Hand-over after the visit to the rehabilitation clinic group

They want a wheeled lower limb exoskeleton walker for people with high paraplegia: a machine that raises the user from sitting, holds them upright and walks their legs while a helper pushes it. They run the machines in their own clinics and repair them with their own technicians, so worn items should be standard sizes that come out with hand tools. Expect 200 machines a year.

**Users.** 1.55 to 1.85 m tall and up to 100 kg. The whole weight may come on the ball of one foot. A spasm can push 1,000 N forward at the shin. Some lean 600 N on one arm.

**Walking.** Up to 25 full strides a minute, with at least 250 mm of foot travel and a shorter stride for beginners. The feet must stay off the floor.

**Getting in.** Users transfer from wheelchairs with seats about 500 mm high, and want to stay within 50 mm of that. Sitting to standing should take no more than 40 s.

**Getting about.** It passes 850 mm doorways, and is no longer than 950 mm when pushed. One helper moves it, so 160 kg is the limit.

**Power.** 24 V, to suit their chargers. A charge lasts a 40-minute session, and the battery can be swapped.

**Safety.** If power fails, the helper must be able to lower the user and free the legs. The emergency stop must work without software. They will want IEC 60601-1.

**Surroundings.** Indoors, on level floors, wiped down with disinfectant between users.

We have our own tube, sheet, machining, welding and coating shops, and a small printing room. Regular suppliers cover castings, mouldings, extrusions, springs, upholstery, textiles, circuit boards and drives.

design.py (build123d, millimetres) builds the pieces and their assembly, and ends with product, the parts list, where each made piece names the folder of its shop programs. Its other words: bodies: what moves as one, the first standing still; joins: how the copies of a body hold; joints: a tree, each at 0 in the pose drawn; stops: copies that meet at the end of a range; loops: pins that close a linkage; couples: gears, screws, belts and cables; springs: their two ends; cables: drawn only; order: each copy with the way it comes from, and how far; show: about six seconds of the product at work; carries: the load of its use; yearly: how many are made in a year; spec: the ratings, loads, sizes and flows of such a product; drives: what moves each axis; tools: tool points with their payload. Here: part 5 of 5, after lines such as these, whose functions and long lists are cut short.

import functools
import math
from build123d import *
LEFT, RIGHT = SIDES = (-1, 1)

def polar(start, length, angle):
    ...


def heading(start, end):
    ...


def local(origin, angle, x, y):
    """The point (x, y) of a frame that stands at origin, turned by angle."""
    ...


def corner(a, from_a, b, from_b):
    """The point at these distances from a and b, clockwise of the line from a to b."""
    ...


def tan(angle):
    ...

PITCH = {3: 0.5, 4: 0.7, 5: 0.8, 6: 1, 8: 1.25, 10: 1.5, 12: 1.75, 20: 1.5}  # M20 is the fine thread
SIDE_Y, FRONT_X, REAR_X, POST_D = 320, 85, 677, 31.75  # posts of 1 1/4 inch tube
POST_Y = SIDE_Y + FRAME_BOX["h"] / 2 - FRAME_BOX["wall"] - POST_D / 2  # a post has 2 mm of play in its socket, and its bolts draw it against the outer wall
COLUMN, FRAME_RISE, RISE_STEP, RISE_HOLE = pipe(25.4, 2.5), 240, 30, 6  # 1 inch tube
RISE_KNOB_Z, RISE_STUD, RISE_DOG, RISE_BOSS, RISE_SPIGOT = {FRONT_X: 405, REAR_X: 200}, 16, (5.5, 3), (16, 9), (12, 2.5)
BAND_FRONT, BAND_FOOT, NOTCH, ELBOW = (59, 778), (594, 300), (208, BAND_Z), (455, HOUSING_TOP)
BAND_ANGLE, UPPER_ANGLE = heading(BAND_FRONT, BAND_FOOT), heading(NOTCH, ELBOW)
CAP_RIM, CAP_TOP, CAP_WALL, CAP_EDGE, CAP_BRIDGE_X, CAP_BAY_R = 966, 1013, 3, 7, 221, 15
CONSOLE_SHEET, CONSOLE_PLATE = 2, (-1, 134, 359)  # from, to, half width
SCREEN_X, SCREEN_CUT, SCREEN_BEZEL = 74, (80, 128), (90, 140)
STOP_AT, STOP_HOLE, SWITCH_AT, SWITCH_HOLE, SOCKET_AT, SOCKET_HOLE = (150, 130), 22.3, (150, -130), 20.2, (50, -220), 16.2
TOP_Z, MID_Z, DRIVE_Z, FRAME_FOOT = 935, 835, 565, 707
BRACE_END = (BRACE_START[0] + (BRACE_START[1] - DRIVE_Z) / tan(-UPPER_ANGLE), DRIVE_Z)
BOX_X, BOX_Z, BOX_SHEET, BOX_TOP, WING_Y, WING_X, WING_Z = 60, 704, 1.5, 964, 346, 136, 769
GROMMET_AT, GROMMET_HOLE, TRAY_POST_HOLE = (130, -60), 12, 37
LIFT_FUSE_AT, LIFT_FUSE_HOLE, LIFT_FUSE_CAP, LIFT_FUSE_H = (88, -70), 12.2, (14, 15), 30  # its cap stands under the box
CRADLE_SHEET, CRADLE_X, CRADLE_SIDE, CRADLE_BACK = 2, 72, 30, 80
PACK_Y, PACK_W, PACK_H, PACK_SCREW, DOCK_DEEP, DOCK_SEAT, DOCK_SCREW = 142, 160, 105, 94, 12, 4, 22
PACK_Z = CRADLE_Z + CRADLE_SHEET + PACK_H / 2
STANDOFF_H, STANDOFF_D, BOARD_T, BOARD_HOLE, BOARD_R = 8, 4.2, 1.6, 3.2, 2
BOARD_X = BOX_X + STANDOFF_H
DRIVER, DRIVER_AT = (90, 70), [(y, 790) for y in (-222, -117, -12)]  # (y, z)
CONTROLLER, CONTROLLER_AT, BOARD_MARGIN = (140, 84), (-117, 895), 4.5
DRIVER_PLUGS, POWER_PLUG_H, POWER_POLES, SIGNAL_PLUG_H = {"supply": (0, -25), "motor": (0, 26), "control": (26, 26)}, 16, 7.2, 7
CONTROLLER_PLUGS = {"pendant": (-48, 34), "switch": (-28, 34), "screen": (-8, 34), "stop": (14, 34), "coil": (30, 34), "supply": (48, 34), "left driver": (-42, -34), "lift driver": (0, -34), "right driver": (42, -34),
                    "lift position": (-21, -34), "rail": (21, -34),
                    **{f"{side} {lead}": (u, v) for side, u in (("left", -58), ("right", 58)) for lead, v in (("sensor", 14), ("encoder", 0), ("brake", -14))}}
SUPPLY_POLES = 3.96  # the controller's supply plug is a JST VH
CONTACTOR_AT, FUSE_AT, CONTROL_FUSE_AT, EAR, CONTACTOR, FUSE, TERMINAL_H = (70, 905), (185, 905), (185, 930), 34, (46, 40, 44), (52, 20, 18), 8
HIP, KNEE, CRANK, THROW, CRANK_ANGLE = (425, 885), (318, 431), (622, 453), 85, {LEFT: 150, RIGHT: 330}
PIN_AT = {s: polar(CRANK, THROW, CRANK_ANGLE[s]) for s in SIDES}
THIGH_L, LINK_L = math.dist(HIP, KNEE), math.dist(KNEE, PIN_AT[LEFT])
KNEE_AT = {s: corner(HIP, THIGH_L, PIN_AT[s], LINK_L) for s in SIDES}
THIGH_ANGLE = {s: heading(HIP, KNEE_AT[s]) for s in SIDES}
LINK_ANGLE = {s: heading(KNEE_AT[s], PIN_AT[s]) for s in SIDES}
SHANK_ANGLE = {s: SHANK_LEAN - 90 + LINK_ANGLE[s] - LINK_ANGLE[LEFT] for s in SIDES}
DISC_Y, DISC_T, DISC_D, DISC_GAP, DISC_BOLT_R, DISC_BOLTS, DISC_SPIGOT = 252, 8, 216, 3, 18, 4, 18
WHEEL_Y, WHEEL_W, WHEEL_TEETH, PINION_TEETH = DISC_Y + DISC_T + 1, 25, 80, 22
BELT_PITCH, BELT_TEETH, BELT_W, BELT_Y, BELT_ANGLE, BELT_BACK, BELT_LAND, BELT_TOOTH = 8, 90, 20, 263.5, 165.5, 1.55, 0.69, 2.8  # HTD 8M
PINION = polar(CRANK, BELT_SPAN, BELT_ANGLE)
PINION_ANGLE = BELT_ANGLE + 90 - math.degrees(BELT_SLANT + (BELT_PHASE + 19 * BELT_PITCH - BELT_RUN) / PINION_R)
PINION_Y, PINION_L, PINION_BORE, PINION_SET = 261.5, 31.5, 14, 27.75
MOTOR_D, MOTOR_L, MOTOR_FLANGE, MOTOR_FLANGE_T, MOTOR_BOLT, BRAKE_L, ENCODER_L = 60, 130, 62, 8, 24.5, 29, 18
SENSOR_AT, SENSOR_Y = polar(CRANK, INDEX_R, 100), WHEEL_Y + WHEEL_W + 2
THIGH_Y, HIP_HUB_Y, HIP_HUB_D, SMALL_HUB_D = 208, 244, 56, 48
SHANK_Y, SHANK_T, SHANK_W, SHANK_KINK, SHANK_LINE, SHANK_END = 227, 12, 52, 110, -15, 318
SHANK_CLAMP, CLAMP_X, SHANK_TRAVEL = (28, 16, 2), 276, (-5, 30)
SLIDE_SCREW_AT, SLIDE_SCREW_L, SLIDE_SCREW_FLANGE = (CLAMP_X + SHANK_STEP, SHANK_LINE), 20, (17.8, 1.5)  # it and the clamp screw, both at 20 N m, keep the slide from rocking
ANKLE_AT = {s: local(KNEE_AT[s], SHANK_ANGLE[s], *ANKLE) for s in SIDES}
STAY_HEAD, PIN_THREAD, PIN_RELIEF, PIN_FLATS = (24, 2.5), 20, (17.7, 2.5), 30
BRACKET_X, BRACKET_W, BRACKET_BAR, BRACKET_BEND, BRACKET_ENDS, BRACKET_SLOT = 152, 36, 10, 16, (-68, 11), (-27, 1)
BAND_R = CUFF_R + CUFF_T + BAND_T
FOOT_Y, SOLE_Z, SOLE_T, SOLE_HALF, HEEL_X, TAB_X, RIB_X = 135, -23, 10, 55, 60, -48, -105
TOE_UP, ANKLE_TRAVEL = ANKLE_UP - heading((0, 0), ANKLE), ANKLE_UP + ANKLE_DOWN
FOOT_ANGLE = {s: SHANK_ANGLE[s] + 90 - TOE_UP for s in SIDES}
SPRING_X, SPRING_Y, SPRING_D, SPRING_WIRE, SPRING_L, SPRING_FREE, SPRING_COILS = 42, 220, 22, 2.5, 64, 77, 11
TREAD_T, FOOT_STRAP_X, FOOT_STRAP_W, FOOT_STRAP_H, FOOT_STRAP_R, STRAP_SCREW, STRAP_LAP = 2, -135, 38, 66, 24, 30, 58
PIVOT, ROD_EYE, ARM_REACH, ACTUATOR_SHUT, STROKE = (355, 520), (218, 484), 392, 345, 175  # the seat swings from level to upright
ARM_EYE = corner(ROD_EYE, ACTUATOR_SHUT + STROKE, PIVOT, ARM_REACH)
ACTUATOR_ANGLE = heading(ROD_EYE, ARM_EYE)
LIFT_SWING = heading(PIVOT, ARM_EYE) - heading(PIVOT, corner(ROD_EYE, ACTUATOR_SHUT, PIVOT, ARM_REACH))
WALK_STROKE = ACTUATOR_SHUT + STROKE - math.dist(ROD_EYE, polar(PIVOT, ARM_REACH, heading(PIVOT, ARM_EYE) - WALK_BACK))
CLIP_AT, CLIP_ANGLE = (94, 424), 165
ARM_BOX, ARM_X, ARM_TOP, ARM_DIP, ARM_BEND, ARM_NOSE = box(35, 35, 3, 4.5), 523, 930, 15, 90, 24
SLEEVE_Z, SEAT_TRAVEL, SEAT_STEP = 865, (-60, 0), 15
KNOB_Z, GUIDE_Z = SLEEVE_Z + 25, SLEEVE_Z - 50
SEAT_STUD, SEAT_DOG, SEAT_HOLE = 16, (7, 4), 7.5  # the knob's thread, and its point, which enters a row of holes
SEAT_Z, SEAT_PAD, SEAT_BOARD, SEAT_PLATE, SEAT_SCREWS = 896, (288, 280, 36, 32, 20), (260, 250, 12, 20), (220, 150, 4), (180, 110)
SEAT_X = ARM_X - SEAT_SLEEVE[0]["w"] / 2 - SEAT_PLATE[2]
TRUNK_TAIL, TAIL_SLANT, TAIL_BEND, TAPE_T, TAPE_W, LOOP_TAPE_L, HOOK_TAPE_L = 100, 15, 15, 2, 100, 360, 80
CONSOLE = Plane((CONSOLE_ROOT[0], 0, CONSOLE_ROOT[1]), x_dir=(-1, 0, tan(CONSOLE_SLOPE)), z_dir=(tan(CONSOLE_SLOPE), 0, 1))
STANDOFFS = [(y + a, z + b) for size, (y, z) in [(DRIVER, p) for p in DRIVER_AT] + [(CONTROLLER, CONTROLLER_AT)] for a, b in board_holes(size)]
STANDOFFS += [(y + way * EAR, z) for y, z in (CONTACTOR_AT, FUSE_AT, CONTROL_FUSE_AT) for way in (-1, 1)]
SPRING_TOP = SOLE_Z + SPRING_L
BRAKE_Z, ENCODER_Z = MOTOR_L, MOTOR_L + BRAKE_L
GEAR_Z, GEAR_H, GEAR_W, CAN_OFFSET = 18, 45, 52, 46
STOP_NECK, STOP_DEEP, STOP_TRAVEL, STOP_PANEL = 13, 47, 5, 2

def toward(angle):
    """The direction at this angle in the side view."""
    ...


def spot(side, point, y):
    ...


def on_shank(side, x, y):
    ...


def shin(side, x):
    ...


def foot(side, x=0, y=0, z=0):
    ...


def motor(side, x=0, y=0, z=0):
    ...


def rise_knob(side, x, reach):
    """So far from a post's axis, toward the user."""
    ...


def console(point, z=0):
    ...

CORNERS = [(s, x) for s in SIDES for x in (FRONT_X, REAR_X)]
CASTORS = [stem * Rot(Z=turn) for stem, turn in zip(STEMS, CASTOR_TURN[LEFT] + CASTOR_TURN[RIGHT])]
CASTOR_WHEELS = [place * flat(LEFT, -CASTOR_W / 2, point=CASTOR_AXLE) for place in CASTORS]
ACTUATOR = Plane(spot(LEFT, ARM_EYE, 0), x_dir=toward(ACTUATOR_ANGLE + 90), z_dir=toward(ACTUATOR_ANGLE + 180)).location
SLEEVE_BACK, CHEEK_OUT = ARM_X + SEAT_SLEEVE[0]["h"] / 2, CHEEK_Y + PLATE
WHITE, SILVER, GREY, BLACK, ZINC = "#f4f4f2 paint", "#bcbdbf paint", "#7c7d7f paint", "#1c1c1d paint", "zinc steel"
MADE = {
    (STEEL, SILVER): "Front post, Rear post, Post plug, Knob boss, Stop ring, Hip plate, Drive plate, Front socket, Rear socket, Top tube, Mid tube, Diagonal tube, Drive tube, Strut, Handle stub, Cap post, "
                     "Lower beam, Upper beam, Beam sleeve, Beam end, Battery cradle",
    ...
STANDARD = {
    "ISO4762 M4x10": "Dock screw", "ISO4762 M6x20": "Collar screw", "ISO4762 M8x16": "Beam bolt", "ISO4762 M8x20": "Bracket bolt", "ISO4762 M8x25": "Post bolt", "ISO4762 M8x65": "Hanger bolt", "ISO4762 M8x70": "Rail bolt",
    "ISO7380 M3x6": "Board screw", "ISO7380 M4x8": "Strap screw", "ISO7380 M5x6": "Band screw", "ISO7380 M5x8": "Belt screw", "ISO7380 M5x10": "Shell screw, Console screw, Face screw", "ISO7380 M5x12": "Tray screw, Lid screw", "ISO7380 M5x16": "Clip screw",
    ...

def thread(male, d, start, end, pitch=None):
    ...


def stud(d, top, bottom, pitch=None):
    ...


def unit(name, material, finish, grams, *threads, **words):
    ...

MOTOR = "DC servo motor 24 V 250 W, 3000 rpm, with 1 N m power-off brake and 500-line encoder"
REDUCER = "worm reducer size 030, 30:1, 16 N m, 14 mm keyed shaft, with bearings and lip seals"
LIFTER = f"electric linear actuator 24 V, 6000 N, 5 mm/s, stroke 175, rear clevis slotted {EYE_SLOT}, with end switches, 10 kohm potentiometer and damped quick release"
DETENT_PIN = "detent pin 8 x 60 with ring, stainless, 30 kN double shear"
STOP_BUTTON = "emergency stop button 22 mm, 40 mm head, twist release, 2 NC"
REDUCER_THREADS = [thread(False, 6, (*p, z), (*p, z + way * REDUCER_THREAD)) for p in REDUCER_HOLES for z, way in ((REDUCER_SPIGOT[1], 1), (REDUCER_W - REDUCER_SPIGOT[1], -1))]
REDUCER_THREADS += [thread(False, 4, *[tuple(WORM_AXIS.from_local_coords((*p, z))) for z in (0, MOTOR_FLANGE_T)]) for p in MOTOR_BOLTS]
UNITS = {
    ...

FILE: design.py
    "Trunk knob": unit("star knob 32, M6x12 stud, DIN 6336", "pa6", "black plastic", 13, stud(6, 0, -12)),
    "Seat knob": unit("star knob 50, M10x20 stud with dog point 7", "pa6", "black plastic", 45, stud(10, 0, -SEAT_STUD)),
    **{name: {"bought": size, "finish": "blackened steel"}
       for name, size in (("Shank screw", "ISO7380 M8x40"), ("Bracket screw", "ISO7380 M8x16 with locking patch"), ("Knee screw", "ISO10642 M8x20 with locking patch"))},
    "Slide screw": unit(f"flanged button head screw ISO 7380-2 M8 x {SLIDE_SCREW_L}, with locking patch", "steel", "blackened steel", 12, stud(8, 0, -SLIDE_SCREW_L)),
    "Stride plug": unit("steel screw plug M20 x 1.5, 8 long, flush, hexagon socket, white face, with locking patch", "steel", WHITE, 17.4, stud(PIN_THREAD, DISC_T, 0)),
    "Release pin": unit(DETENT_PIN, "stainless steel 304", "stainless steel", 30.8),
    "Release ring": unit(DETENT_PIN, "stainless steel 304", "stainless steel", 1.45),
    "Drive bush": unit("hardened steel press-in bush 8.1 x 12 x 8", "steel", "steel", 3.9),
    "Ankle dowel": unit("hardened dowel pin ISO 8734 12 x 24", "steel", "steel", 21),
    "Loop tape": unit(f"sew-on loop tape {TAPE_W} wide, {LOOP_TAPE_L} long", "fabric", "#161616 fabric", 14),
    "Hook tape": unit(f"sew-on hook tape {TAPE_W} wide, {HOOK_TAPE_L} long", "fabric", "#161616 fabric", 3),

    "Crank circlip": unit("bore circlip DIN 472 47 x 1.75, groove 49.5 x 1.85", "spring steel", "blackened steel", 6.5, flexible=True),
    "Hip circlip": unit("bore circlip DIN 472 42 x 1.75, groove 44.5 x 1.85", "spring steel", "blackened steel", 5.4, flexible=True),
    "Axle washer": unit("heavy washer DIN 7349, 13 x 30 x 6", "steel", ZINC, 27),
    "Pulley key": unit("parallel key DIN6885 A 5 x 5 x 25, steel C45", "steel", "steel", 4.7),
    "Large pulley": unit(f"timing pulley HTD 8M, {WHEEL_TEETH} teeth, 20 wide, aluminium, finish bored 28, recessed and drilled to order", "aluminium", "aluminium", 1980),
    "Small pulley": unit("timing pulley HTD 8M, 22 teeth, 20 wide, flanged, steel, finish bored 14 with keyway", "steel", "blackened steel", 420, thread(False, 5, (18, 0, PINION_SET), (9.3, 0, PINION_SET))),
    "Belt": unit(f"high-torque timing belt round-tooth 8 mm, 20 wide, endless, {BELT_TEETH} teeth", "rubber", "black rubber", 82, flexible=True),
    "Reducer housing": unit(REDUCER, "aluminium", "#9aa3ad paint", 900, *REDUCER_THREADS),
    "Worm wheel": unit(REDUCER, "bronze", "bronze", 400),
    "Worm": unit(REDUCER, "steel", "steel", 110),
    "Motor stator": unit(MOTOR, "steel", BLACK, 1400),
    "Motor rotor": unit(MOTOR, "steel", "steel", 800),
    "Brake magnet": unit(MOTOR, "steel", BLACK, 380),
    "Brake disc": unit(MOTOR, "steel", "steel", 40),
    "Encoder housing": unit(MOTOR, "pa6", "black plastic", 30),
    "Encoder disc": unit(MOTOR, "aluminium", "aluminium", 5),
    "Home sensor": unit("inductive proximity sensor M12 x 1, 24 V PNP, 4 mm on all metals", "brass", "nickel", 25, stud(12, 40, 0, 1)),
    "Ankle bush": unit("flanged composite bush 12 x 14 x 12, flange 20", "steel", "bronze", 4.9),
    **dict.fromkeys(("Knee bush", "Link bush", "Pulley bush"), unit("flanged composite bush 25 x 28 x 16.5, flange 35", "steel", "bronze", 20)),
    **dict.fromkeys(("Knee shim", "Crank shim"), unit("thrust washer WS 81104, 20 x 35 x 2.75, hardened and ground", "steel", "steel", 14)),
    "Pivot bush": unit("flanged composite bush 16 x 18 x 17, flange 24", "steel", "bronze", 8.3),
    "Ankle bolt": unit("shoulder screw 12 x 40, M10, ISO 7379, 12.9, zinc flake", "steel", ZINC, 58, stud(10, -3, -16)),
    "Pivot bolt": unit("shoulder screw 16 x 60, M12, ISO 7379, 12.9", "steel", "blackened steel", 140, stud(12, -4, -18)),
    "Rear eye bolt": unit("shoulder screw 10 x 30, M8, ISO 7379, 12.9", "steel", "blackened steel", 33, stud(8, -2.8, -13)),
    "Rod eye bolt": unit("shoulder screw 10 x 60, M8, ISO 7379, 12.9", "steel", "blackened steel", 51, stud(8, -2.8, -13)),
    "Cable clip": unit("nylon P-clip 6 mm, 11 wide, M5, black", "pa6", "black plastic", 0.8),
    "Arm plug": unit("tube end plug or cap, plug for tube 35 x 35", "ldpe", "black plastic", 6),
    "Lug plug": unit("tube end plug or cap, plug for tube 45 x 25", "ldpe", "black plastic", 6),
    "Actuator housing": unit(LIFTER, "aluminium", BLACK, 950),
    "Actuator motor": unit(LIFTER, "steel", BLACK, 525),
    "Actuator lever": unit(LIFTER, "pa6", "red plastic", 8),
    "Actuator rod": unit(LIFTER, "steel", "#38383a paint", 610),
    "Touchscreen": unit("5 inch serial touchscreen module, 5 V 0.4 A, with adhesive gasket", "glass", "black plastic", 150),
    "Pendant socket": unit("GX aviation connector, 16 mm panel socket", "zinc", "nickel", 9, stud(16, 11.5, 0, 1)),
    "Socket nut": unit("GX aviation connector, 16 mm panel socket", "zinc", "nickel", 1.3, thread(False, 16, (0, 0, 0), (0, 0, 2), 1)),
    "Stop button body": unit(STOP_BUTTON, "pa6", "black plastic", 14, stud(22, -0.5, -STOP_NECK, 1.5)),
    "Stop button head": unit(STOP_BUTTON, "pa6", "red plastic", 14),
    "Stop button nut": unit(STOP_BUTTON, "pa6", "grey plastic", 4, thread(False, 22, (0, 0, -STOP_PANEL - 6), (0, 0, -STOP_PANEL), 1.5)),
    "Stop button contacts": unit(STOP_BUTTON, "pa6", "grey plastic", 28),
    "Power switch": unit("round snap-in rocker switch, hole 20, green, on-off, 10 A", "pa6", "green plastic", 6),
}
PIECES = {name: {"folder": name.lower().replace(" ", "_"), "material": material, "finish": finish} for (material, finish), names in MADE.items() for name in names.split(", ")}
PIECES["Link hub"]["folder"] = PIECES["Knee hub"]["folder"]
PIECES |= {name: {"bought": standard} for standard, names in STANDARD.items() for name in names.split(", ")} | UNITS

# ======== Copies by name. A side has so many of a piece, and the left side's come first.
NAME = {LEFT: "left", RIGHT: "right"}
A_SIDE = {2: "Post plug, Knob boss, Height knob, Gas spring seat, Gas spring tube, Gas spring rod, Castor boss, Castor stem, Castor fork, Castor wheels, Collar screw, Crank bearing inner, Crank bearing outer, Large spacer, Drive bush, End screw, Hip bearing inner, Hip bearing outer, Thigh bolt, "
             "Hatch standoff, Hatch screw, Knee bush, Link bush, Shank clamp, Ankle bush, Heel screw, Strap screw, Ankle strap, Ankle strap screw, Bracket bolt, Rest screw, Rest nut, "
             "Trunk knob, Sensor nut, Bracket gusset",
          3: "Cap post, Reducer washer, Reducer screw",
          4: "End ring, Disc screw, Castor tyre, Post bolt, Post washer, Beam bolt, Housing screw, Reducer face screw, Motor screw",
          5: "Cover boss, Cover insert, Cover spacer, Cover screw"}
PER_SIDE = {name: count for count, names in A_SIDE.items() for name in names.split(", ")}


def of(side, names):
    """The copies of these pieces on one side; "End ring 3" is the third of that side's, and "footplate" is the side's own."""
    found = []
    for name in names.split(", "):
        name, pick = (name[:-2], [int(name[-1])]) if name[-1].isdigit() else (name, None)
        count = PER_SIDE.get(name, 1)
        if name[0].islower():
            found.append(f"{NAME[side].title()} {name}-1")
        else:
            found += [f"{name}-{k + (count if side == RIGHT else 0)}" for k in pick or range(1, count + 1)]
    return found


def first(names, count=1):
    return [f"{name}-{k + 1}" for name in names.split(", ") for k in range(count)]


def join(kind, hosts, guests):
    """Each guest to the one host, or to the host in the same place of the list."""
    return [[guest, hosts[k % len(hosts)], kind] for k, guest in enumerate(guests)]


def castor(k, name):
    return f"Castor {name}-{k + 1}"


# ======== What moves as one
BODIES = {"base": [copy for s in SIDES for copy in of(s, "Base tube, Castor boss, Front column, Rear column, Gas spring seat, Gas spring rod, Castor stem, Castor pedal, "
                                                         "Base shell, Base rivet nut, Shell standoff, Shell screw, Shell buffer, Nose bumper")]}
for s in SIDES:
    BODIES |= {f"{NAME[s]} {body}": of(s, names) for body, names in {
        "crank": "Crank disc, Crankshaft, Large pulley, Pulley bush, Pulley ring, Drive bush, Disc screw, Crank bearing inner, Large spacer 1, End ring 1, End screw 1, "
                 "Stride plug, Crank pin, Crank shim, Release pin, Release ring",
        "pinion": "Small pulley, Pulley key, Pulley screw, Worm wheel",
        "rotor": "Motor rotor, Worm, Brake disc, Encoder disc",
        "thigh": "Thigh tube, Hip hub, Hip bearing outer, Hip circlip, Thigh slide, Thigh nut bar, Thigh bolt, Thigh neck, Knee hub, Knee stop, Knee bush",
        "shank": "Shank, Knee pin, Knee shim, End ring 3, Knee screw, Knee block, Knee link, Link screw, Link stay, Stay pin, End ring 4, Stay screw, Link hub, Link bush, "
                 "Slide screw, Shank clamp, Shank screw, Shank washer, Shank nut, Shin bracket, Bracket dowel, Bracket screw, Shin band, Band screw, Shin cuff, Shin pad, Calf strap",
        "shank slide": "Shank slide, Ankle hub, Ankle bush, Ankle dowel",
        "foot": "footplate, Ankle lug, Ankle cheek, Ankle bolt, Ankle washer, Ankle nut, Ankle spring, Spring seat, Tread, Heel cup, Heel screw, Foot strap, Strap screw, Ankle strap, Ankle strap screw"}.items()}
BODIES |= {
    "seat arm": first("Seat arm, Arm hub, Arm lug, Arm plug") + first("Pivot bush", 2),
    "seat": first("Seat sleeve, Seat nut, Seat stop screw, Seat plate, Seat board, Seat pad, Seat belt") + first("Seat screw", 4) + first("Belt screw", 2),
    "seat knob": ["Seat knob-1"],
    "actuator": first("Actuator housing, Actuator motor, Actuator lever, Rear eye bolt, Eye head washer, Eye washer, Eye nut"),
    "actuator rod": ["Actuator rod-1"],
    "stop button": ["Stop button head-1"]}
for k in range(len(CASTORS)):
    BODIES |= {f"castor {k + 1}": [castor(k, "fork")], f"wheel {k + 1}": [castor(k, "wheels"), castor(2 * k, "tyre"), castor(2 * k + 1, "tyre")], f"height knob {k + 1}": [f"Height knob-{k + 1}"]}

# ======== Joins: (kind, host, guests) on each side, then those of the middle
JOINS = [j for s in SIDES for kind, host, guests in [
    ("weld", "Base tube", "Castor boss, Front column, Rear column"), ("weld", "Front column, Rear column", "Gas spring seat"), ("weld", "Front post, Rear post", "Post plug, Knob boss"),
    ("crimp", "Base tube", "Base rivet nut"), ("glue", "Base tube", "Shell buffer"), ("glue", "Base shell", "Nose bumper"),
    ("weld", "Hip plate", "Front socket, Top tube, Mid tube"), ("weld", "Front socket", "Top tube, Mid tube"), ("weld", "Top tube", "Cap post"),
    ("weld", "Mid tube", "Diagonal tube, Strut"), ("weld", "Drive tube", "Diagonal tube, Strut, Rear socket, Drive plate"), ("weld", "Drive plate", "Rear socket"),
    ("weld", "Strut", "Handle stub"), ("press", "Handle stub", "Handle sleeve"),
    ("press", "Bearing housing", "Crank bearing outer"), ("press", "Hip hub", "Hip bearing outer"), ("press", "Knee hub", "Knee bush"), ("press", "Link hub", "Link bush"),
    ("weld", "Thigh slide", "Hip hub, Thigh nut bar"), ("weld", "Thigh tube", "Thigh neck"), ("weld", "Knee hub", "Thigh neck, Knee stop"), ("weld", "Link hub", "Knee link, Link stay"),
    ("press", "Large pulley", "Pulley bush, Drive bush"), ("snap", "Drive bush 1", "Release pin"), ("weld", "Shank", "Knee block"), ("press", "Shank", "Bracket dowel"), ("weld", "Shin bracket", "Shin band"), ("glue", "Shin cuff", "Shin band, Shin pad"),
    ("weld", "Shank slide", "Ankle hub"), ("press", "Shank slide", "Ankle dowel"), ("press", "Ankle hub", "Ankle bush"),
    ("weld", "footplate", "Ankle lug, Ankle cheek, Spring seat"), ("glue", "footplate", "Tread"),
    ("glue", "outer cover", "Cover boss"), ("press", "Cover boss", "Cover insert"), ("glue", "inner cover", "Cover spacer"),
    ("weld", "Rest bracket", "Bracket gusset, Belt hoop"), ("glue", "rest plate", "Rest pad"), ("press", "Grip stem", "Hand grip"),
    ("weld", "Trunk plate", "Trunk foot, Belt wire"), ("glue", "Trunk plate", "Trunk pad"), ("clamp", "Front post", "Collar cap")] for j in join(kind, of(s, host), of(s, guests))]
JOINS += [
    *join("weld", ["Front rail-1"], first("Collar", 2) + ["Rail lug-1"]), *join("press", ["Rail lug-1"], ["Lug plug-1"]),
    *join("weld", ["Lower beam-1"], first("Beam end, Beam sleeve", 2) + ["Battery cradle-1"]), *join("weld", ["Upper beam-1"], first("Beam end", 2)),
    *join("crimp", ["Lower beam-1"], first("Tray rivet nut, Lid rivet nut", 2)), *join("crimp", ["Upper beam-1"], first("Lid rivet nut", 4)[2:]), *join("press", ["Battery cradle-1"], first("Dock nut", 2)),
    *join("press", ["Box tray-1"], first("Board standoff", len(STANDOFFS))), *join("press", ["Box lid-1"], first("Clinch nut", 2)),
    *join("weld", ["Hanger flange-1"], first("Lift cheek, Hanger web", 2)), *[j for cheek in first("Lift cheek", 2) for j in join("weld", [cheek], first("Hanger web", 2))],
    *join("weld", ["Seat arm-1"], first("Arm hub, Arm lug")),
    *join("press", ["Seat arm-1"], ["Arm plug-1"]), *join("press", ["Arm hub-1"], first("Pivot bush", 2)),
    *join("weld", ["Seat sleeve-1"], first("Seat nut, Seat plate")), *join("glue", ["Seat board-1"], ["Seat pad-1"]),
    *join("glue", ["Top cap-1"], first("Console boss", 4) + ["Touchscreen-1"]), *join("press", first("Console boss", 4), first("Console insert", 4) + first("Face insert", 2)), *join("snap", ["Top cap-1"], ["Power switch-1"]),
    *join("sew", first("Trunk belt", 2), first("Loop tape", 2)), *join("sew", sorted(2 * first("Trunk belt", 2)), first("Hook tape", 4)),
    *[j for wire in first("Belt wire", 2) for j in join("tie", [wire], first("Trunk belt", 2))]]

# ======== Joints. About SIDE_AXIS, positive is counterclockwise in the side view.
# Hip and knee have the ranges that the linkage gives them at this thigh length. The user's thigh is not strapped, so it folds for sitting while the machine's leg stays down.
# Thighs of 386, 426 and 466 go with knee heights of 450 to 495, 495 to 545 and 545 to 557, for users of 1.50 to 1.88 m; the frame then stands 60 to 240 higher.
# The shortest shank and the lowest frame, as drawn, are for storage and transport.
SIDE_AXIS = [0, -1, 0]
GAIT = [(corner(HIP, THIGH_L, pin, LINK_L), pin) for pin in (polar(CRANK, THROW, angle) for angle in range(360))]
HIP_ANGLES = [heading(HIP, knee) for knee, _ in GAIT]
KNOB_OPEN, KNOB_OFF = 3 * 360, 10 * 360  # a knob's point leaves its hole, and its thread the nut
RAISED = {"frame height": 2 * RISE_STEP}  # room for the toe to point down
KNEE_ANGLES = [heading(knee, pin) - heading(HIP, knee) for knee, pin in GAIT]


def hinge(name, on, moves, at, axis=SIDE_AXIS, **words):
    return {"name": name, "type": "hinge", "on": on, "moves": moves, "at": list(at), "axis": list(axis), **words}


def slide(name, on, moves, at, axis, travel, **words):
    return hinge(name, on, moves, at, axis, range=list(travel), **words) | {"type": "slide"}


def swept(angles, drawn):
    return [math.floor(min(angles) - drawn), math.ceil(max(angles) - drawn)]


JOINTS, STOPS, LOOPS, COUPLES, SPRINGS, DRIVES, TOOLS = [], [], [], [], [], [], []
JOINTS.append(slide("frame height", "base", "frame", (REAR_X, LEFT * POST_Y, RISE_KNOB_Z[REAR_X]), (0, 0, 1), (0, FRAME_RISE), holds_by=["Height knob-2", "Rear column-1"],
                    after={f"height knob {k + 1}": KNOB_OPEN for k in range(len(CORNERS))}))
STOPS += [{"joint": "frame height", "at": 0, "between": ["Post plug-2", "Rear column-1"]}, {"joint": "frame height", "at": FRAME_RISE, "between": ["Gas spring tube-2", "Gas spring rod-2"]}]
for k, (s, x) in enumerate(CORNERS, 1):
    JOINTS.append(hinge(f"height knob {k}", "frame", f"height knob {k}", rise_knob(s, x, POST_D / 2).position, (0, -s, 0), range=[0, KNOB_OFF], pitch=PITCH[8], comes_out=True) | {"type": "screw"})
for s in SIDES:
    n, at_spring = NAME[s], (SPRING_X, s * (SPRING_Y - FOOT_Y))
    JOINTS += [
        hinge(f"{n} crank", "frame", f"{n} crank", spot(s, CRANK, DISC_Y)),
        hinge(f"{n} pinion", "frame", f"{n} pinion", spot(s, PINION, PINION_Y)),
        hinge(f"{n} rotor", "frame", f"{n} rotor", motor(s).position, toward(BAND_ANGLE)),
        hinge(f"{n} hip", "frame", f"{n} thigh", spot(s, HIP, THIGH_Y), range=swept(HIP_ANGLES, THIGH_ANGLE[s])),
        hinge(f"{n} knee", f"{n} thigh", f"{n} shank", spot(s, KNEE_AT[s], THIGH_Y), range=swept(KNEE_ANGLES, LINK_ANGLE[s] - THIGH_ANGLE[s])),
        slide(f"{n} shank length", f"{n} shank", f"{n} shank slide", spot(s, on_shank(s, CLAMP_X, SHANK_LINE), SHANK_Y), toward(SHANK_ANGLE[s]), SHANK_TRAVEL, holds_by=of(s, "Shank washer, Shank slide"), after=RAISED),
        hinge(f"{n} ankle", f"{n} shank slide", f"{n} foot", spot(s, ANKLE_AT[s], SPRING_Y), range=[0, ANKLE_TRAVEL], after=RAISED)]
    STOPS += [{"joint": f"{n} ankle", "at": end, "between": of(s, "Ankle lug, Ankle dowel")} for end in (0, ANKLE_TRAVEL)]
    STOPS += [{"joint": f"{n} shank length", "at": end, "between": of(s, "Shank screw, Shank slide")} for end in SHANK_TRAVEL]
    LOOPS.append({"between": [f"{n} shank", f"{n} crank"], "at": list(spot(s, PIN_AT[s], SHANK_Y)), "axis": SIDE_AXIS})
    COUPLES += [{"follows": f"{n} pinion", "drive": f"{n} crank", "between": of(s, "Small pulley, Large pulley"), "belt": of(s, "Belt")[0]},
                {"follows": f"{n} rotor", "drive": f"{n} pinion", "ratio": 30, "between": of(s, "Worm, Worm wheel"), "unit": True}]
    SPRINGS.append({"copy": of(s, "Ankle spring")[0], "from": [f"{n} foot", list(foot(s, *at_spring, SOLE_Z).position)], "to": [f"{n} shank slide", list(foot(s, *at_spring, SPRING_TOP).position)]})
    # 0.67 of the motor's 0.8 N m x 30 x 80 / 22, at 71% in the worm and 96% in the belt: 14.3 N m from the reducer and 490 N in the belt. The driver's comparator chops at twice that.
    DRIVES.append({"joint": f"{n} crank", "by": of(s, "Motor stator, Motor rotor"), "rated": 50, "peak": 100, "speed": 150, "brake": True})
    TOOLS.append({"on": of(s, "footplate")[0], "at": list(foot(s, -55, z=SOLE_Z).position), "payload_kg": 100})  # the user stands on one foot at each step, and bears ahead of its ankle
JOINTS += [
    hinge("seat lift", "frame", "seat arm", spot(LEFT, PIVOT, 0), (0, 1, 0), range=[0, math.ceil(LIFT_SWING)]),
    hinge("actuator eye", "seat arm", "actuator", spot(LEFT, ARM_EYE, 0)),
    slide("actuator stroke", "actuator", "actuator rod", spot(LEFT, ROD_EYE, 0), toward(ACTUATOR_ANGLE + 180), (-STROKE, 0)),
    slide("seat height", "seat arm", "seat", (ARM_X, 0, SLEEVE_Z), (0, 0, 1), SEAT_TRAVEL, holds_by=["Seat knob-1", "Seat arm-1"], after={"seat knob": KNOB_OPEN}),
    hinge("seat knob", "seat", "seat knob", (SLEEVE_BACK, 0, KNOB_Z), (1, 0, 0), range=[0, KNOB_OFF], pitch=PITCH[10], comes_out=True) | {"type": "screw"},
    slide("stop button", "frame", "stop button", (*STOP_AT, CAP_TOP), (0, 0, -1), (0, STOP_TRAVEL), holds_by=["Stop button head-1", "Stop button body-1"])]
for k, (swivel, wheels) in enumerate(zip(CASTORS, CASTOR_WHEELS), 1):
    JOINTS += [hinge(f"swivel {k}", "base", f"castor {k}", swivel.position, (0, 0, 1)), hinge(f"wheel {k}", f"castor {k}", f"wheel {k}", wheels.position, wheels.z_axis.direction)]
STOPS += [{"joint": "seat height", "at": end, "between": ["Seat stop screw-1", "Seat arm-1"]} for end in SEAT_TRAVEL]
LOOPS.append({"between": ["actuator rod", "frame"], "at": list(spot(LEFT, ROD_EYE, 0)), "axis": SIDE_AXIS})
DRIVES.append({"joint": "actuator stroke", "by": ["Actuator housing-1", "Actuator rod-1"], "rated": 6000, "peak": 6000, "speed": 5, "brake": True})
TOOLS.append({"on": "Seat pad-1", "at": [SEAT_X - SEAT_PAD[2], 0, SEAT_Z], "payload_kg": 100})

# ======== Order of assembly
ABOVE, BELOW, FRONT, REAR, TO_LEFT, TO_RIGHT = (0, 0, 1), (0, 0, -1), (-1, 0, 0), (1, 0, 0), (0, LEFT, 0), (0, RIGHT, 0)


def put(copies, start=None, travel=100, **words):
    """One step. start is the direction that the copies come from."""
    return {"put": copies, **({"from": list(start), "travel": travel} if start else {}), **words}


def group(name, *steps):
    return {"group": name, "steps": list(steps)}


def side_steps(side, *rows):
    """Rows of (pieces, direction, travel); "@frame" is that side's group."""
    return [put([f"@{NAME[side]} {names[1:]}"] if names[0] == "@" else of(side, names), *rest) for names, *rest in rows]


def bearing_rows(joint, spacer, mouth):
    return [(f"{joint} bearing inner 1, {joint} bearing outer 1", mouth), (spacer, mouth), (f"{joint} bearing inner 2, {joint} bearing outer 2", mouth), (f"{joint} circlip", mouth)]


def side_groups(s):
    """What is built aside for one side."""
    out, middle, up_thigh, up_band = (0, s, 0), (0, -s, 0), toward(THIGH_ANGLE[s] + 180), toward(BAND_ANGLE + 180)
    over_sole, under_sole, key_way, down_shank = toward(FOOT_ANGLE[s] + 90), toward(FOOT_ANGLE[s] - 90), toward(PINION_ANGLE), toward(SHANK_ANGLE[s])
    groups = {
        "front post": [("Front post",), ("Post plug 1", ABOVE), ("Knob boss 1", middle)],
        "rear post": [("Rear post",), ("Post plug 2", ABOVE), ("Knob boss 2", middle)],
        "base": [("Base tube",), ("Castor boss", BELOW), ("Front column, Rear column", ABOVE), ("Gas spring seat", ABOVE, 340), ("Base rivet nut", ABOVE), ("Shell standoff", ABOVE), ("Shell buffer", ABOVE),
                 ("Castor stem 1, Castor fork 1, Castor wheels 1, Castor tyre 1, Castor tyre 2", BELOW), ("Castor stem 2, Castor fork 2, Castor pedal, Castor wheels 2, Castor tyre 3, Castor tyre 4", BELOW),
                 ("Base shell", ABOVE, 900), ("Shell screw", ABOVE), ("Nose bumper", FRONT), ("Gas spring tube 1, Gas spring rod 1", ABOVE, 340), ("Gas spring tube 2, Gas spring rod 2", ABOVE, 340),
                 ("@front post", ABOVE, 620), ("@rear post", ABOVE, 370), ("Height knob", middle), ("Stop ring", ABOVE, 420), ("Ring screw", REAR)],
        "frame": [("Mid tube",), ("Front socket", FRONT), ("Top tube", out), ("Hip plate", middle), ("Diagonal tube", out), ("Drive tube", out), ("Rear socket", REAR), ("Drive plate", middle),
                  ("Strut", out), ("Handle stub", REAR), ("Cap post", ABOVE), ("Handle sleeve", REAR, 200)],
        "bearing unit": [("Bearing housing",), *bearing_rows("Crank", "Large spacer 1", out)],
        "pulley": [("Large pulley",), ("Pulley bush", middle), ("Drive bush", middle)],
        "crankshaft": [("Crankshaft",), ("@pulley", out), ("Pulley ring", out)],
        "gearmotor": [("Reducer housing, Worm wheel, Worm",), ("Motor stator, Motor rotor, Brake magnet, Brake disc, Encoder housing, Encoder disc", up_band), ("Motor screw", up_band, 200),
                      ("Reducer plate", middle), ("Reducer face screw", middle), ("Pulley key", key_way)],
        "outer shell": [("outer cover",), ("Cover boss", middle), ("Cover insert", middle)],
        "inner shell": [("inner cover",), ("Cover spacer", out)],
        "lower thigh": [("Knee hub",), ("Thigh neck", up_thigh), ("Thigh tube", up_thigh), ("Knee stop", toward(THIGH_ANGLE[s])), ("Knee bush 1", middle), ("Knee bush 2", out)],
        "links": [("Link hub",), ("Knee link", out), ("Link stay", middle), ("Link bush 1", middle), ("Link bush 2", out)],
        "upper shank": [("Shank",), ("Knee block", middle)],
        "heel": [("Heel cup",), ("Ankle strap 1", TO_LEFT), ("Ankle strap screw 1", TO_LEFT), ("Ankle strap 2", TO_RIGHT), ("Ankle strap screw 2", TO_RIGHT)],
        "foot": [("footplate",), ("Ankle lug", over_sole), ("Ankle cheek", out), ("Spring seat", over_sole), ("Tread", over_sole), ("Foot strap", toward(FOOT_ANGLE[s] + 180), 150), ("Strap screw", under_sole)],
        "lower shank": [("Shank slide",), ("Ankle hub", out), ("Ankle bush 1", middle), ("Ankle bush 2", out)],
        "shin": [("Shin band",), ("Shin bracket", out), ("Shin cuff", down_shank, 200), ("Shin pad", down_shank, 200), ("Calf strap", down_shank, 200), ("Band screw", out)],
        "leg": [("Hip hub",), ("Thigh slide", toward(THIGH_ANGLE[s])), ("Thigh nut bar", toward(THIGH_ANGLE[s]), 150), *bearing_rows("Hip", "Large spacer 2", middle),
                ("@lower thigh", toward(THIGH_ANGLE[s]), 250), ("Thigh bolt", middle), ("Knee shim", out), ("@upper shank", out), ("@links", toward(LINK_ANGLE[s])),
                ("Knee pin", middle), ("End ring 3", out), ("Knee screw", out), ("Link screw", out), ("Stay pin", out), ("End ring 4", middle), ("Stay screw", middle),
                ("@lower shank", down_shank, 280), ("Shank clamp 1", out), ("Shank screw", out), ("Shank washer", middle, 20), ("Shank nut", middle, 20), ("Slide screw", middle),
                ("Ankle spring", under_sole), ("@foot", under_sole), ("Ankle bolt", out), ("Ankle washer", middle, 20), ("Ankle nut", middle, 30), ("Ankle dowel", middle, 30),
                ("@heel", over_sole), ("Heel screw", under_sole), ("@shin", toward(SHANK_ANGLE[s] - 90), 220), ("Bracket dowel", out), ("Shank clamp 2", out), ("Bracket screw", out)],
        "bracket": [("Rest bracket",), ("Bracket gusset", out), ("Belt hoop", out)],
        "trunk support": [("Trunk plate",), ("Trunk foot", out), ("Belt wire", middle), ("Trunk pad", middle)]}
    return [group(f"{NAME[s]} {name}", *side_steps(s, *rows)) for name, rows in groups.items()]


def fit_side(s):
    """Drive and covers go on to the standing frame."""
    out, middle = (0, s, 0), (0, -s, 0)
    return [*side_steps(s, ("@bearing unit", middle), ("Housing screw", out), ("@gearmotor", out), ("Reducer washer", middle), ("Reducer screw", middle), ("Small pulley", middle), ("Pulley screw", toward(PINION_ANGLE), 30),
                        ("Home sensor", out), ("Sensor nut 1", out), ("Sensor nut 2", middle, 30), ("@crankshaft", middle), ("End ring 1", out), ("End screw 1", out)),
            put(of(s, "Belt"), in_place="threaded"),  # laid over both pulleys with the reducer slid toward the crank, then tensioned
            *side_steps(s, ("Hip axle", middle), ("Axle washer", out), ("Axle bolt", out), ("@inner shell", middle, 120), ("@outer shell", out), ("Cover screw", middle),
                        ("Crank disc", middle), ("Disc screw", middle), ("Stride plug", middle), ("Hatch standoff", middle), ("Belt hatch", middle), ("Hatch screw", middle))]


def hang_leg(s):
    middle = (0, -s, 0)
    return side_steps(s, ("Crank shim", middle), ("@leg", middle, 56), ("End ring 2", middle), ("End screw 2", middle), ("Crank pin", middle), ("Release pin, Release ring", middle))


def fit_rest(s):
    return side_steps(s, ("@bracket", ABOVE), ("Bracket bolt", ABOVE), ("rest plate", ABOVE), ("Rest screw", ABOVE), ("Rest nut", BELOW, 15), ("Grip stem", ABOVE), ("Grip screw", BELOW, 30),
                      ("Rest pad", ABOVE, 150), ("Hand grip", ABOVE, 150), ("@trunk support", (0, -s, 0)), ("Trunk knob", BELOW, 15))


OVER_CONSOLE, UNDER_CONSOLE = tuple(CONSOLE.z_dir), tuple(-CONSOLE.z_dir)
ORDER = [
    *side_groups(LEFT), *side_groups(RIGHT),
    group("cradle", put(["Battery cradle-1"]), put(first("Dock nut", 2), FRONT)),
    group("beams", put(["Lower beam-1"]), put(first("Beam sleeve", 2), ABOVE), put(["@cradle"], ABOVE), put(["Beam end-1"], TO_LEFT), put(["Upper beam-1"], ABOVE), put(["Beam end-2"], TO_RIGHT),
          put(first("Tray rivet nut", 2), BELOW), put(first("Lid rivet nut", 4), REAR), put(["Battery dock-1"], REAR, 200), put(first("Dock screw", 2), REAR, 200)),
    group("box", put(["Box tray-1"]), put(first("Board standoff", len(STANDOFFS)), FRONT), put(["Grommet-1"], ABOVE), put(["Lift fuse-1"], BELOW), put(["Lift fuse nut-1"], ABOVE, 40),
          put(first("Driver board", 3) + first("Controller board, Contactor, Main fuse, Control fuse"), REAR, 200), put(first("Board screw", len(STANDOFFS)), REAR, 200)),
    group("lid", put(["Box lid-1"]), put(first("Clinch nut", 2), FRONT)),
    group("rail", put(["Front rail-1"]), put(["Collar-1"], TO_LEFT), put(["Collar-2"], TO_RIGHT), put(["Rail lug-1"], REAR), put(["Lug plug-1"], REAR)),
    group("lift bracket", put(["Hanger flange-1"]), put(first("Lift cheek", 2), BELOW), put(["Hanger web-1"], FRONT), put(["Hanger web-2"], REAR),
          put(["Cable clip-1"], TO_LEFT), put(["Clip screw-1"], TO_LEFT), put(["Clip nut-1"], TO_RIGHT, 20)),
    group("seat", put(["Seat plate-1"]), put(["Seat sleeve-1"], REAR), put(["Seat nut-1"], REAR), put(["Seat board-1"], FRONT), put(first("Seat screw", 4), REAR), put(["Seat pad-1"], FRONT),
          put(["Seat belt-1"], ABOVE), put(first("Belt screw", 2), REAR)),
    group("seat arm", put(["Seat arm-1"]), put(["Arm hub-1"], TO_LEFT), put(["Arm lug-1"], toward(-55)), put(["Pivot bush-1"], TO_LEFT), put(["Pivot bush-2"], TO_RIGHT),
          put(["Arm plug-1"], ABOVE), put(["@seat"], ABOVE, 200), put(first("Seat stop screw, Seat knob"), REAR),
          put(first("Actuator housing, Actuator motor, Actuator lever, Actuator rod"), toward(ACTUATOR_ANGLE + 180)), put(["Eye head washer-1"], TO_LEFT), put(["Rear eye bolt-1"], TO_LEFT), put(["Eye washer-1"], TO_RIGHT), put(["Eye nut-1"], TO_RIGHT)),
    group("console plate", put(["Console plate-1"]), put(["Pendant socket-1"], OVER_CONSOLE), put(["Socket nut-1"], UNDER_CONSOLE)),
    *[group(f"face boss {k}", put([f"Console boss-{k}"]), put([f"Face insert-{k}"], OVER_CONSOLE)) for k in (1, 2)],
    group("cap", put(["Top cap-1"]), put(["@face boss 1"], UNDER_CONSOLE), put(["@face boss 2"], UNDER_CONSOLE), put(first("Console boss", 4)[2:], UNDER_CONSOLE), put(first("Console insert", 4), UNDER_CONSOLE),
          put(first("Face screw", 2), OVER_CONSOLE), put(["Touchscreen-1"], OVER_CONSOLE), put(["Power switch-1"], ABOVE),
          put(first("Stop button body, Stop button head"), ABOVE), put(["Stop button nut-1"], BELOW), put(["Stop button contacts-1"], BELOW),
          put(["@console plate"], UNDER_CONSOLE), put(first("Console screw", 4), UNDER_CONSOLE)),
    put(["@left frame"]), put(["@beams"], TO_RIGHT), put(of(LEFT, "Beam bolt"), TO_LEFT), put(["@right frame"], TO_RIGHT), put(of(RIGHT, "Beam bolt"), TO_RIGHT),
    put(["@box"], FRONT, 200), put(first("Tray screw", 2), BELOW),
    *[step for s in SIDES for step in side_steps(s, ("@base", BELOW, 700), ("Post washer", (0, s, 0)), ("Post bolt", (0, s, 0)))],
    put(["@rail"], FRONT), put(first("Collar cap", 2), REAR), put(first("Collar screw", 4), REAR),
    *fit_side(LEFT), *fit_side(RIGHT), *hang_leg(LEFT), *hang_leg(RIGHT),
    put(["@lift bracket"], BELOW, 60), put(first("Hanger bolt", 2), BELOW), put(first("Hanger nut", 2), ABOVE, 20), put(first("Rail bolt", 2), TO_LEFT), put(first("Rail nut", 2), TO_RIGHT),
    put(["@seat arm"], REAR, 600), put(["Pivot head washer-1"], TO_LEFT, 20), put(["Pivot bolt-1"], TO_LEFT), put(["Pivot washer-1"], TO_RIGHT, 30), put(["Pivot nut-1"], TO_RIGHT, 30),
    put(first("Rod spacer", 2), BELOW), put(["Eye head washer-2"], TO_LEFT, 20), put(["Rod eye bolt-1"], TO_LEFT), put(["Eye washer-2"], TO_RIGHT, 30), put(["Eye nut-2"], TO_RIGHT, 30),
    put(["@lid"], REAR), put(first("Lid screw", 4), REAR), put(["Battery-1"], REAR, 140), put(first("Battery knob", 2), REAR, 30),
    put(["@cap"], ABOVE), put(first("Cap washer", 2), ABOVE), put(first("Cap screw", 2), ABOVE), *fit_rest(LEFT), *fit_rest(RIGHT),
    put(first("Trunk belt", 2), in_place="threaded"), put(first("Loop tape", 2), ABOVE, 150), put(first("Hook tape", 4), ABOVE, 150)]


def copies(steps):
    return [copy for step in steps for copy in step.get("put") or copies(step["steps"]) if copy[0] != "@"]


BODIES["frame"] = [copy for copy in copies(ORDER) if not any(copy in body for body in BODIES.values())]


# ======== Electrics
# Battery rail, 24 V: pack (20 Ah, 60 A peak) > dock (60 A) > 50 A fuse, in 6 mm2 wire. Both legs at their limit and the control rail take 46 A; the lift runs only while the legs stand.
# Drive rail, 24 V: fuse > contactor (80 A) > three H-bridge boards, in 4 mm2 wire; their returns go straight to the dock. The lift's board and lead have an 8 A fuse of their own.
# The controller charges the boards' 4080 uF through 15 ohms (1.6 A, 0.4 s) and reads the rail on the same lead. It closes the contactor within 1.5 V, which leaves 33 A; a rail that stays up with the coil off is a welded contact, and bars a start.
# Control rail, 24 V, 2 A: main fuse > 3 A fuse beside it > controller > rocker switch. It feeds brakes, home sensors, the coil and the 5 V converter (1 A).
# Leg motors, 11 A at the rated torque: left and right driver, 2 x 2.5 mm2. A comparator on each driver chops the bridge at 22 A, without software.
# Lift actuator, 5 A, with its own end switches: lift driver, 2 x 1 mm2. Without power its red lever lets the seat down.
# Its potentiometer (5 V) has three more cores in that lead, which leave it at the driver's plug for one on the controller: the lift stops at the user's walking position, and the legs run only there.
# Brakes, 0.35 A each, and contactor coil, 0.17 A: low-side transistors on the controller, two-core leads.
# The stop button's first contact lies in the supply of coil, precharge and both brakes, and its second in the drivers' enable line: each cuts the drives without software. A four-core lead.
# Without power the legs stand braked; the release pin in each crank frees them by hand.
# Encoders (5 V, A and B) and home sensors (24 V PNP): inputs of the controller, a shielded lead each.
# Touchscreen and pendant socket (5 V, serial): four-core leads. Each driver takes PWM and enable, and gives its current, on a six-core lead.
# The controller's plugs differ in series or pole count wherever their voltages differ, so a swapped lead does no harm.
def cable(d, corners, finish="black rubber", on_actuator=0):
    """A lead through corners, each bent to 3.5 diameters. The last on_actuator corners ride on the actuator."""
    points = [Vector(c) for c in corners]
    ways = [(b - a).normalized() for a, b in zip(points, points[1:])]
    through = [(0, points[0], ways[0])]
    for k, (before, after) in enumerate(zip(ways, ways[1:]), 1):
        leg = 3.5 * d * tan(before.get_angle(after) / 2)
        through += [(k, points[k] - before * leg, before), (k, points[k] + after * leg, after)]
    through.append((len(ways), points[-1], ways[-1]))
    return {"d": d, "finish": finish, "through": [["actuator" if k >= len(points) - on_actuator else "frame", list(at), list(along)] for k, at, along in through]}


def from_plug(board, plug, high, x, aside=0):
    """Out of a plug on a board, rearward to x."""
    y, z = board[0] + plug[0] + aside, board[1] + plug[1]
    return [(BOARD_X + BOARD_T + high, y, z), (x, y, z)]


def from_controller(name, x, aside=0):
    return from_plug(CONTROLLER_AT, CONTROLLER_PLUGS[name], SIGNAL_PLUG_H, x, aside)


def from_driver(k, name, x, aside=0):
    return from_plug(DRIVER_AT[k], DRIVER_PLUGS[name], SIGNAL_PLUG_H if name == "control" else POWER_PLUG_H, x, aside)


def from_terminal(at, size, end, x):
    y = at[0] + end * size[0] / 4
    return [(BOARD_X + size[2] + TERMINAL_H, y, at[1]), (x, y, at[1])]

def from_dock(pole, z):
    x, y = CRADLE_X + CRADLE_SHEET + DOCK_DEEP / 2, PACK_Y + 8 * pole
    return [(x, y, PACK_Z + 15), (x, y, z)]


def down_band(side, y, z, socket):
    """Over the lower beam, down the band at the depth y, and out into a socket z along the motor."""
    turn, target = local(BAND_FRONT, BAND_ANGLE, 198, 40), motor(side, socket, 0, z).position
    return [(turn[0], side * y, LOOM_Z), spot(side, turn, y), (target.X, side * y, target.Z), tuple(target)]


LOOM_Z, LOOM_TOP, LOOM_LANES, RED, WIRE, MAIN_WIRE = 775, 945, (263, 269.5, 275, 280.5), "red rubber", 4.5, 5.2
CABLES = [cable(MAIN_WIRE, from_dock(1, 866) + [(116, 205, 866)] + from_terminal(FUSE_AT, FUSE, 1, 116)[::-1], RED),
          cable(MAIN_WIRE, from_terminal(FUSE_AT, FUSE, -1, 142) + from_terminal(CONTACTOR_AT, CONTACTOR, 1, 142)[::-1], RED),
          cable(WIRE, from_terminal(FUSE_AT, FUSE, -1, 112) + from_terminal(CONTROL_FUSE_AT, FUSE, 1, 112)[::-1], RED),
          cable(2.5, from_terminal(CONTROL_FUSE_AT, FUSE, -1, 112) + [(92, 140, 934)] + from_controller("supply", 92, -SUPPLY_POLES / 2)[::-1], RED),
          cable(2.5, from_dock(-1, 876) + [(88, 0, 876)] + from_controller("supply", 88, SUPPLY_POLES / 2)[::-1]),
          cable(4, from_controller("coil", 100) + [(100, 10, 920), (100, CONTACTOR_AT[0] - CONTACTOR[0] / 2, 920)]),
          cable(2.5, from_controller("rail", 134) + from_terminal(CONTACTOR_AT, CONTACTOR, -1, 134)[::-1], RED),
          cable(3, from_controller("lift position", 108) + from_driver(1, "motor", 108, -POWER_POLES / 2 - 1)[::-1], "grey rubber"),
          cable(5, from_controller("stop", STOP_AT[0]) + [(*STOP_AT, 935), (*STOP_AT, CAP_TOP - STOP_DEEP)]),
          cable(4, from_controller("switch", 130) + [(*SWITCH_AT, 965), (*SWITCH_AT, CAP_TOP - 22)]),
          cable(4, from_controller("screen", 100) + [(100, -40, 975), console((5, 0), 38).position, console((SCREEN_X - SCREEN_CUT[0] / 2 + 0.5, 0), 38).position]),
          cable(4, from_controller("pendant", 100) + [(100, SOCKET_AT[1], 975), console(SOCKET_AT, 30).position, console(SOCKET_AT, CONSOLE_SHEET + 7.5).position])]
for k, name in enumerate(("left", "lift", "right")):
    x = 190 - 16 * k
    plus, minus = from_driver(k, "supply", x, POWER_POLES / 2)[::-1], from_driver(k, "supply", x - 8, -POWER_POLES / 2)[::-1]
    feed = from_terminal(CONTACTOR_AT, CONTACTOR, -1, 142) + [(142, 42, 850), (x, 42, 815), (x, 42, plus[0][2])]
    if name == "lift":
        (u, v), tag, top = LIFT_FUSE_AT, BOX_Z + LIFT_FUSE_H - 8, BOX_Z + LIFT_FUSE_H
        CABLES.append(cable(3, [(u, v, top), (u, v, top + 12), (114, v - 25, top + 12), (114, *plus[1][1:]), plus[1]], RED))
        plus = [(x, v - 4, plus[0][2]), (114, v - 4, tag), (u + 6, v, tag)]
    CABLES += [cable(WIRE, feed + plus, RED),
               cable(WIRE, from_dock(-1, 868) + [(100, 30, 868), (x - 8, 30, 825), (x - 8, 30, minus[0][2])] + minus),
               cable(4, from_controller(f"{name} driver", 96) + from_driver(k, "control", 96)[::-1], "grey rubber")]
for s in SIDES:
    def to_side(lead, x, y):
        start = from_controller(f"{NAME[s]} {lead}", x)
        return start + ([(x, s * y, start[1][2])] if s == LEFT else [(x, -10, LOOM_TOP), (x, y, LOOM_TOP)]) + [(x, s * y, LOOM_Z)]

    motor_y, brake_y, encoder_y, sensor_y = LOOM_LANES
    power = from_driver(0, "motor", 115) + [(150, -motor_y, LOOM_Z)] if s == LEFT else from_driver(2, "motor", 125) + [(125, 60, 724), (125, motor_y, 724), (125, motor_y, LOOM_Z)]
    across = local(BAND_FRONT, BAND_ANGLE, 254, 40)
    CABLES += [cable(7, power + down_band(s, motor_y, MOTOR_L - 20, MOTOR_D / 2 + 9)),
               cable(4, to_side("brake", 108, brake_y) + down_band(s, brake_y, ENCODER_Z - 10, 36)),
               cable(5, to_side("encoder", 117, encoder_y) + down_band(s, encoder_y, ENCODER_Z + ENCODER_L / 2, 30), "grey rubber"),
               cable(4, to_side("sensor", 126, sensor_y) + down_band(s, sensor_y, 0, 0)[:2] + [spot(s, across, sensor_y), spot(s, across, 350), spot(s, local(BAND_FRONT, BAND_ANGLE, 270, 95), 350), spot(s, BRACE_END, 350),
                     spot(s, (SENSOR_AT[0], DRIVE_Z), 350), spot(s, SENSOR_AT, 350), spot(s, SENSOR_AT, SENSOR_Y + 40)], "grey rubber")]
CLIP_EYE = local(CLIP_AT, CLIP_ANGLE, 0, 12)
LIFT_LEAD = [(195, 640), (195, 532), (69, 498), polar(CLIP_EYE, 23, CLIP_ANGLE), polar(CLIP_EYE, -45, CLIP_ANGLE), (200, 404), (262, 428), (350, 428)]
CABLES.append(cable(6, from_driver(1, "motor", GROMMET_AT[0]) + [(*GROMMET_AT, 780), (*GROMMET_AT, 676)] + [spot(LEFT, p, CHEEK_OUT + 4.5) for p in LIFT_LEAD]
                    + [(ACTUATOR * Pos(p)).position for p in ((-20, -30, 170), (-CAN_OFFSET, -43, 30), (-CAN_OFFSET, -43, -16), (-CAN_OFFSET, 0, -16), (-CAN_OFFSET, 0, GEAR_Z - 11))], on_actuator=5))

product = {
    "name": "Wheeled lower limb exoskeleton walker",
    "yearly": 200,
    "pieces": PIECES, "bodies": BODIES, "joins": JOINS, "joints": JOINTS, "stops": STOPS, "loops": LOOPS, "couples": COUPLES, "springs": SPRINGS,
    "drives": DRIVES, "tools": TOOLS, "cables": CABLES, "order": ORDER,
    "carries": [{"on": ["Left footplate-1", "Right footplate-1"], "newtons": 1000}, {"on": first("Rest pad", 2), "newtons": 600}],
    "show": [{"move": {"actuator stroke": -STROKE}, "seconds": 1}, {"move": {"actuator stroke": -round(WALK_STROKE)}, "seconds": 1.5},
             {"move": {"left crank": 720, "right crank": 720}, "seconds": 4.8, "steady": True}],
    "spec": {"size": [828, 738, 1215], "grams": 142000, "volts": 24,
             "loads": [{"on": "Left footplate-1", "newtons": 1000, "way": BELOW, "at": list(foot(LEFT, FOOT_STRAP_X, z=SOLE_Z).position)},  # the user on the ball of one foot
                       {"on": "Shin band-1", "newtons": 1000, "way": toward(SHANK_ANGLE[LEFT] - 90), "at": list((shin(LEFT, BRACKET_X) * Pos(X=-BAND_R)).position)}]},  # a spasm that stalls the drive
}
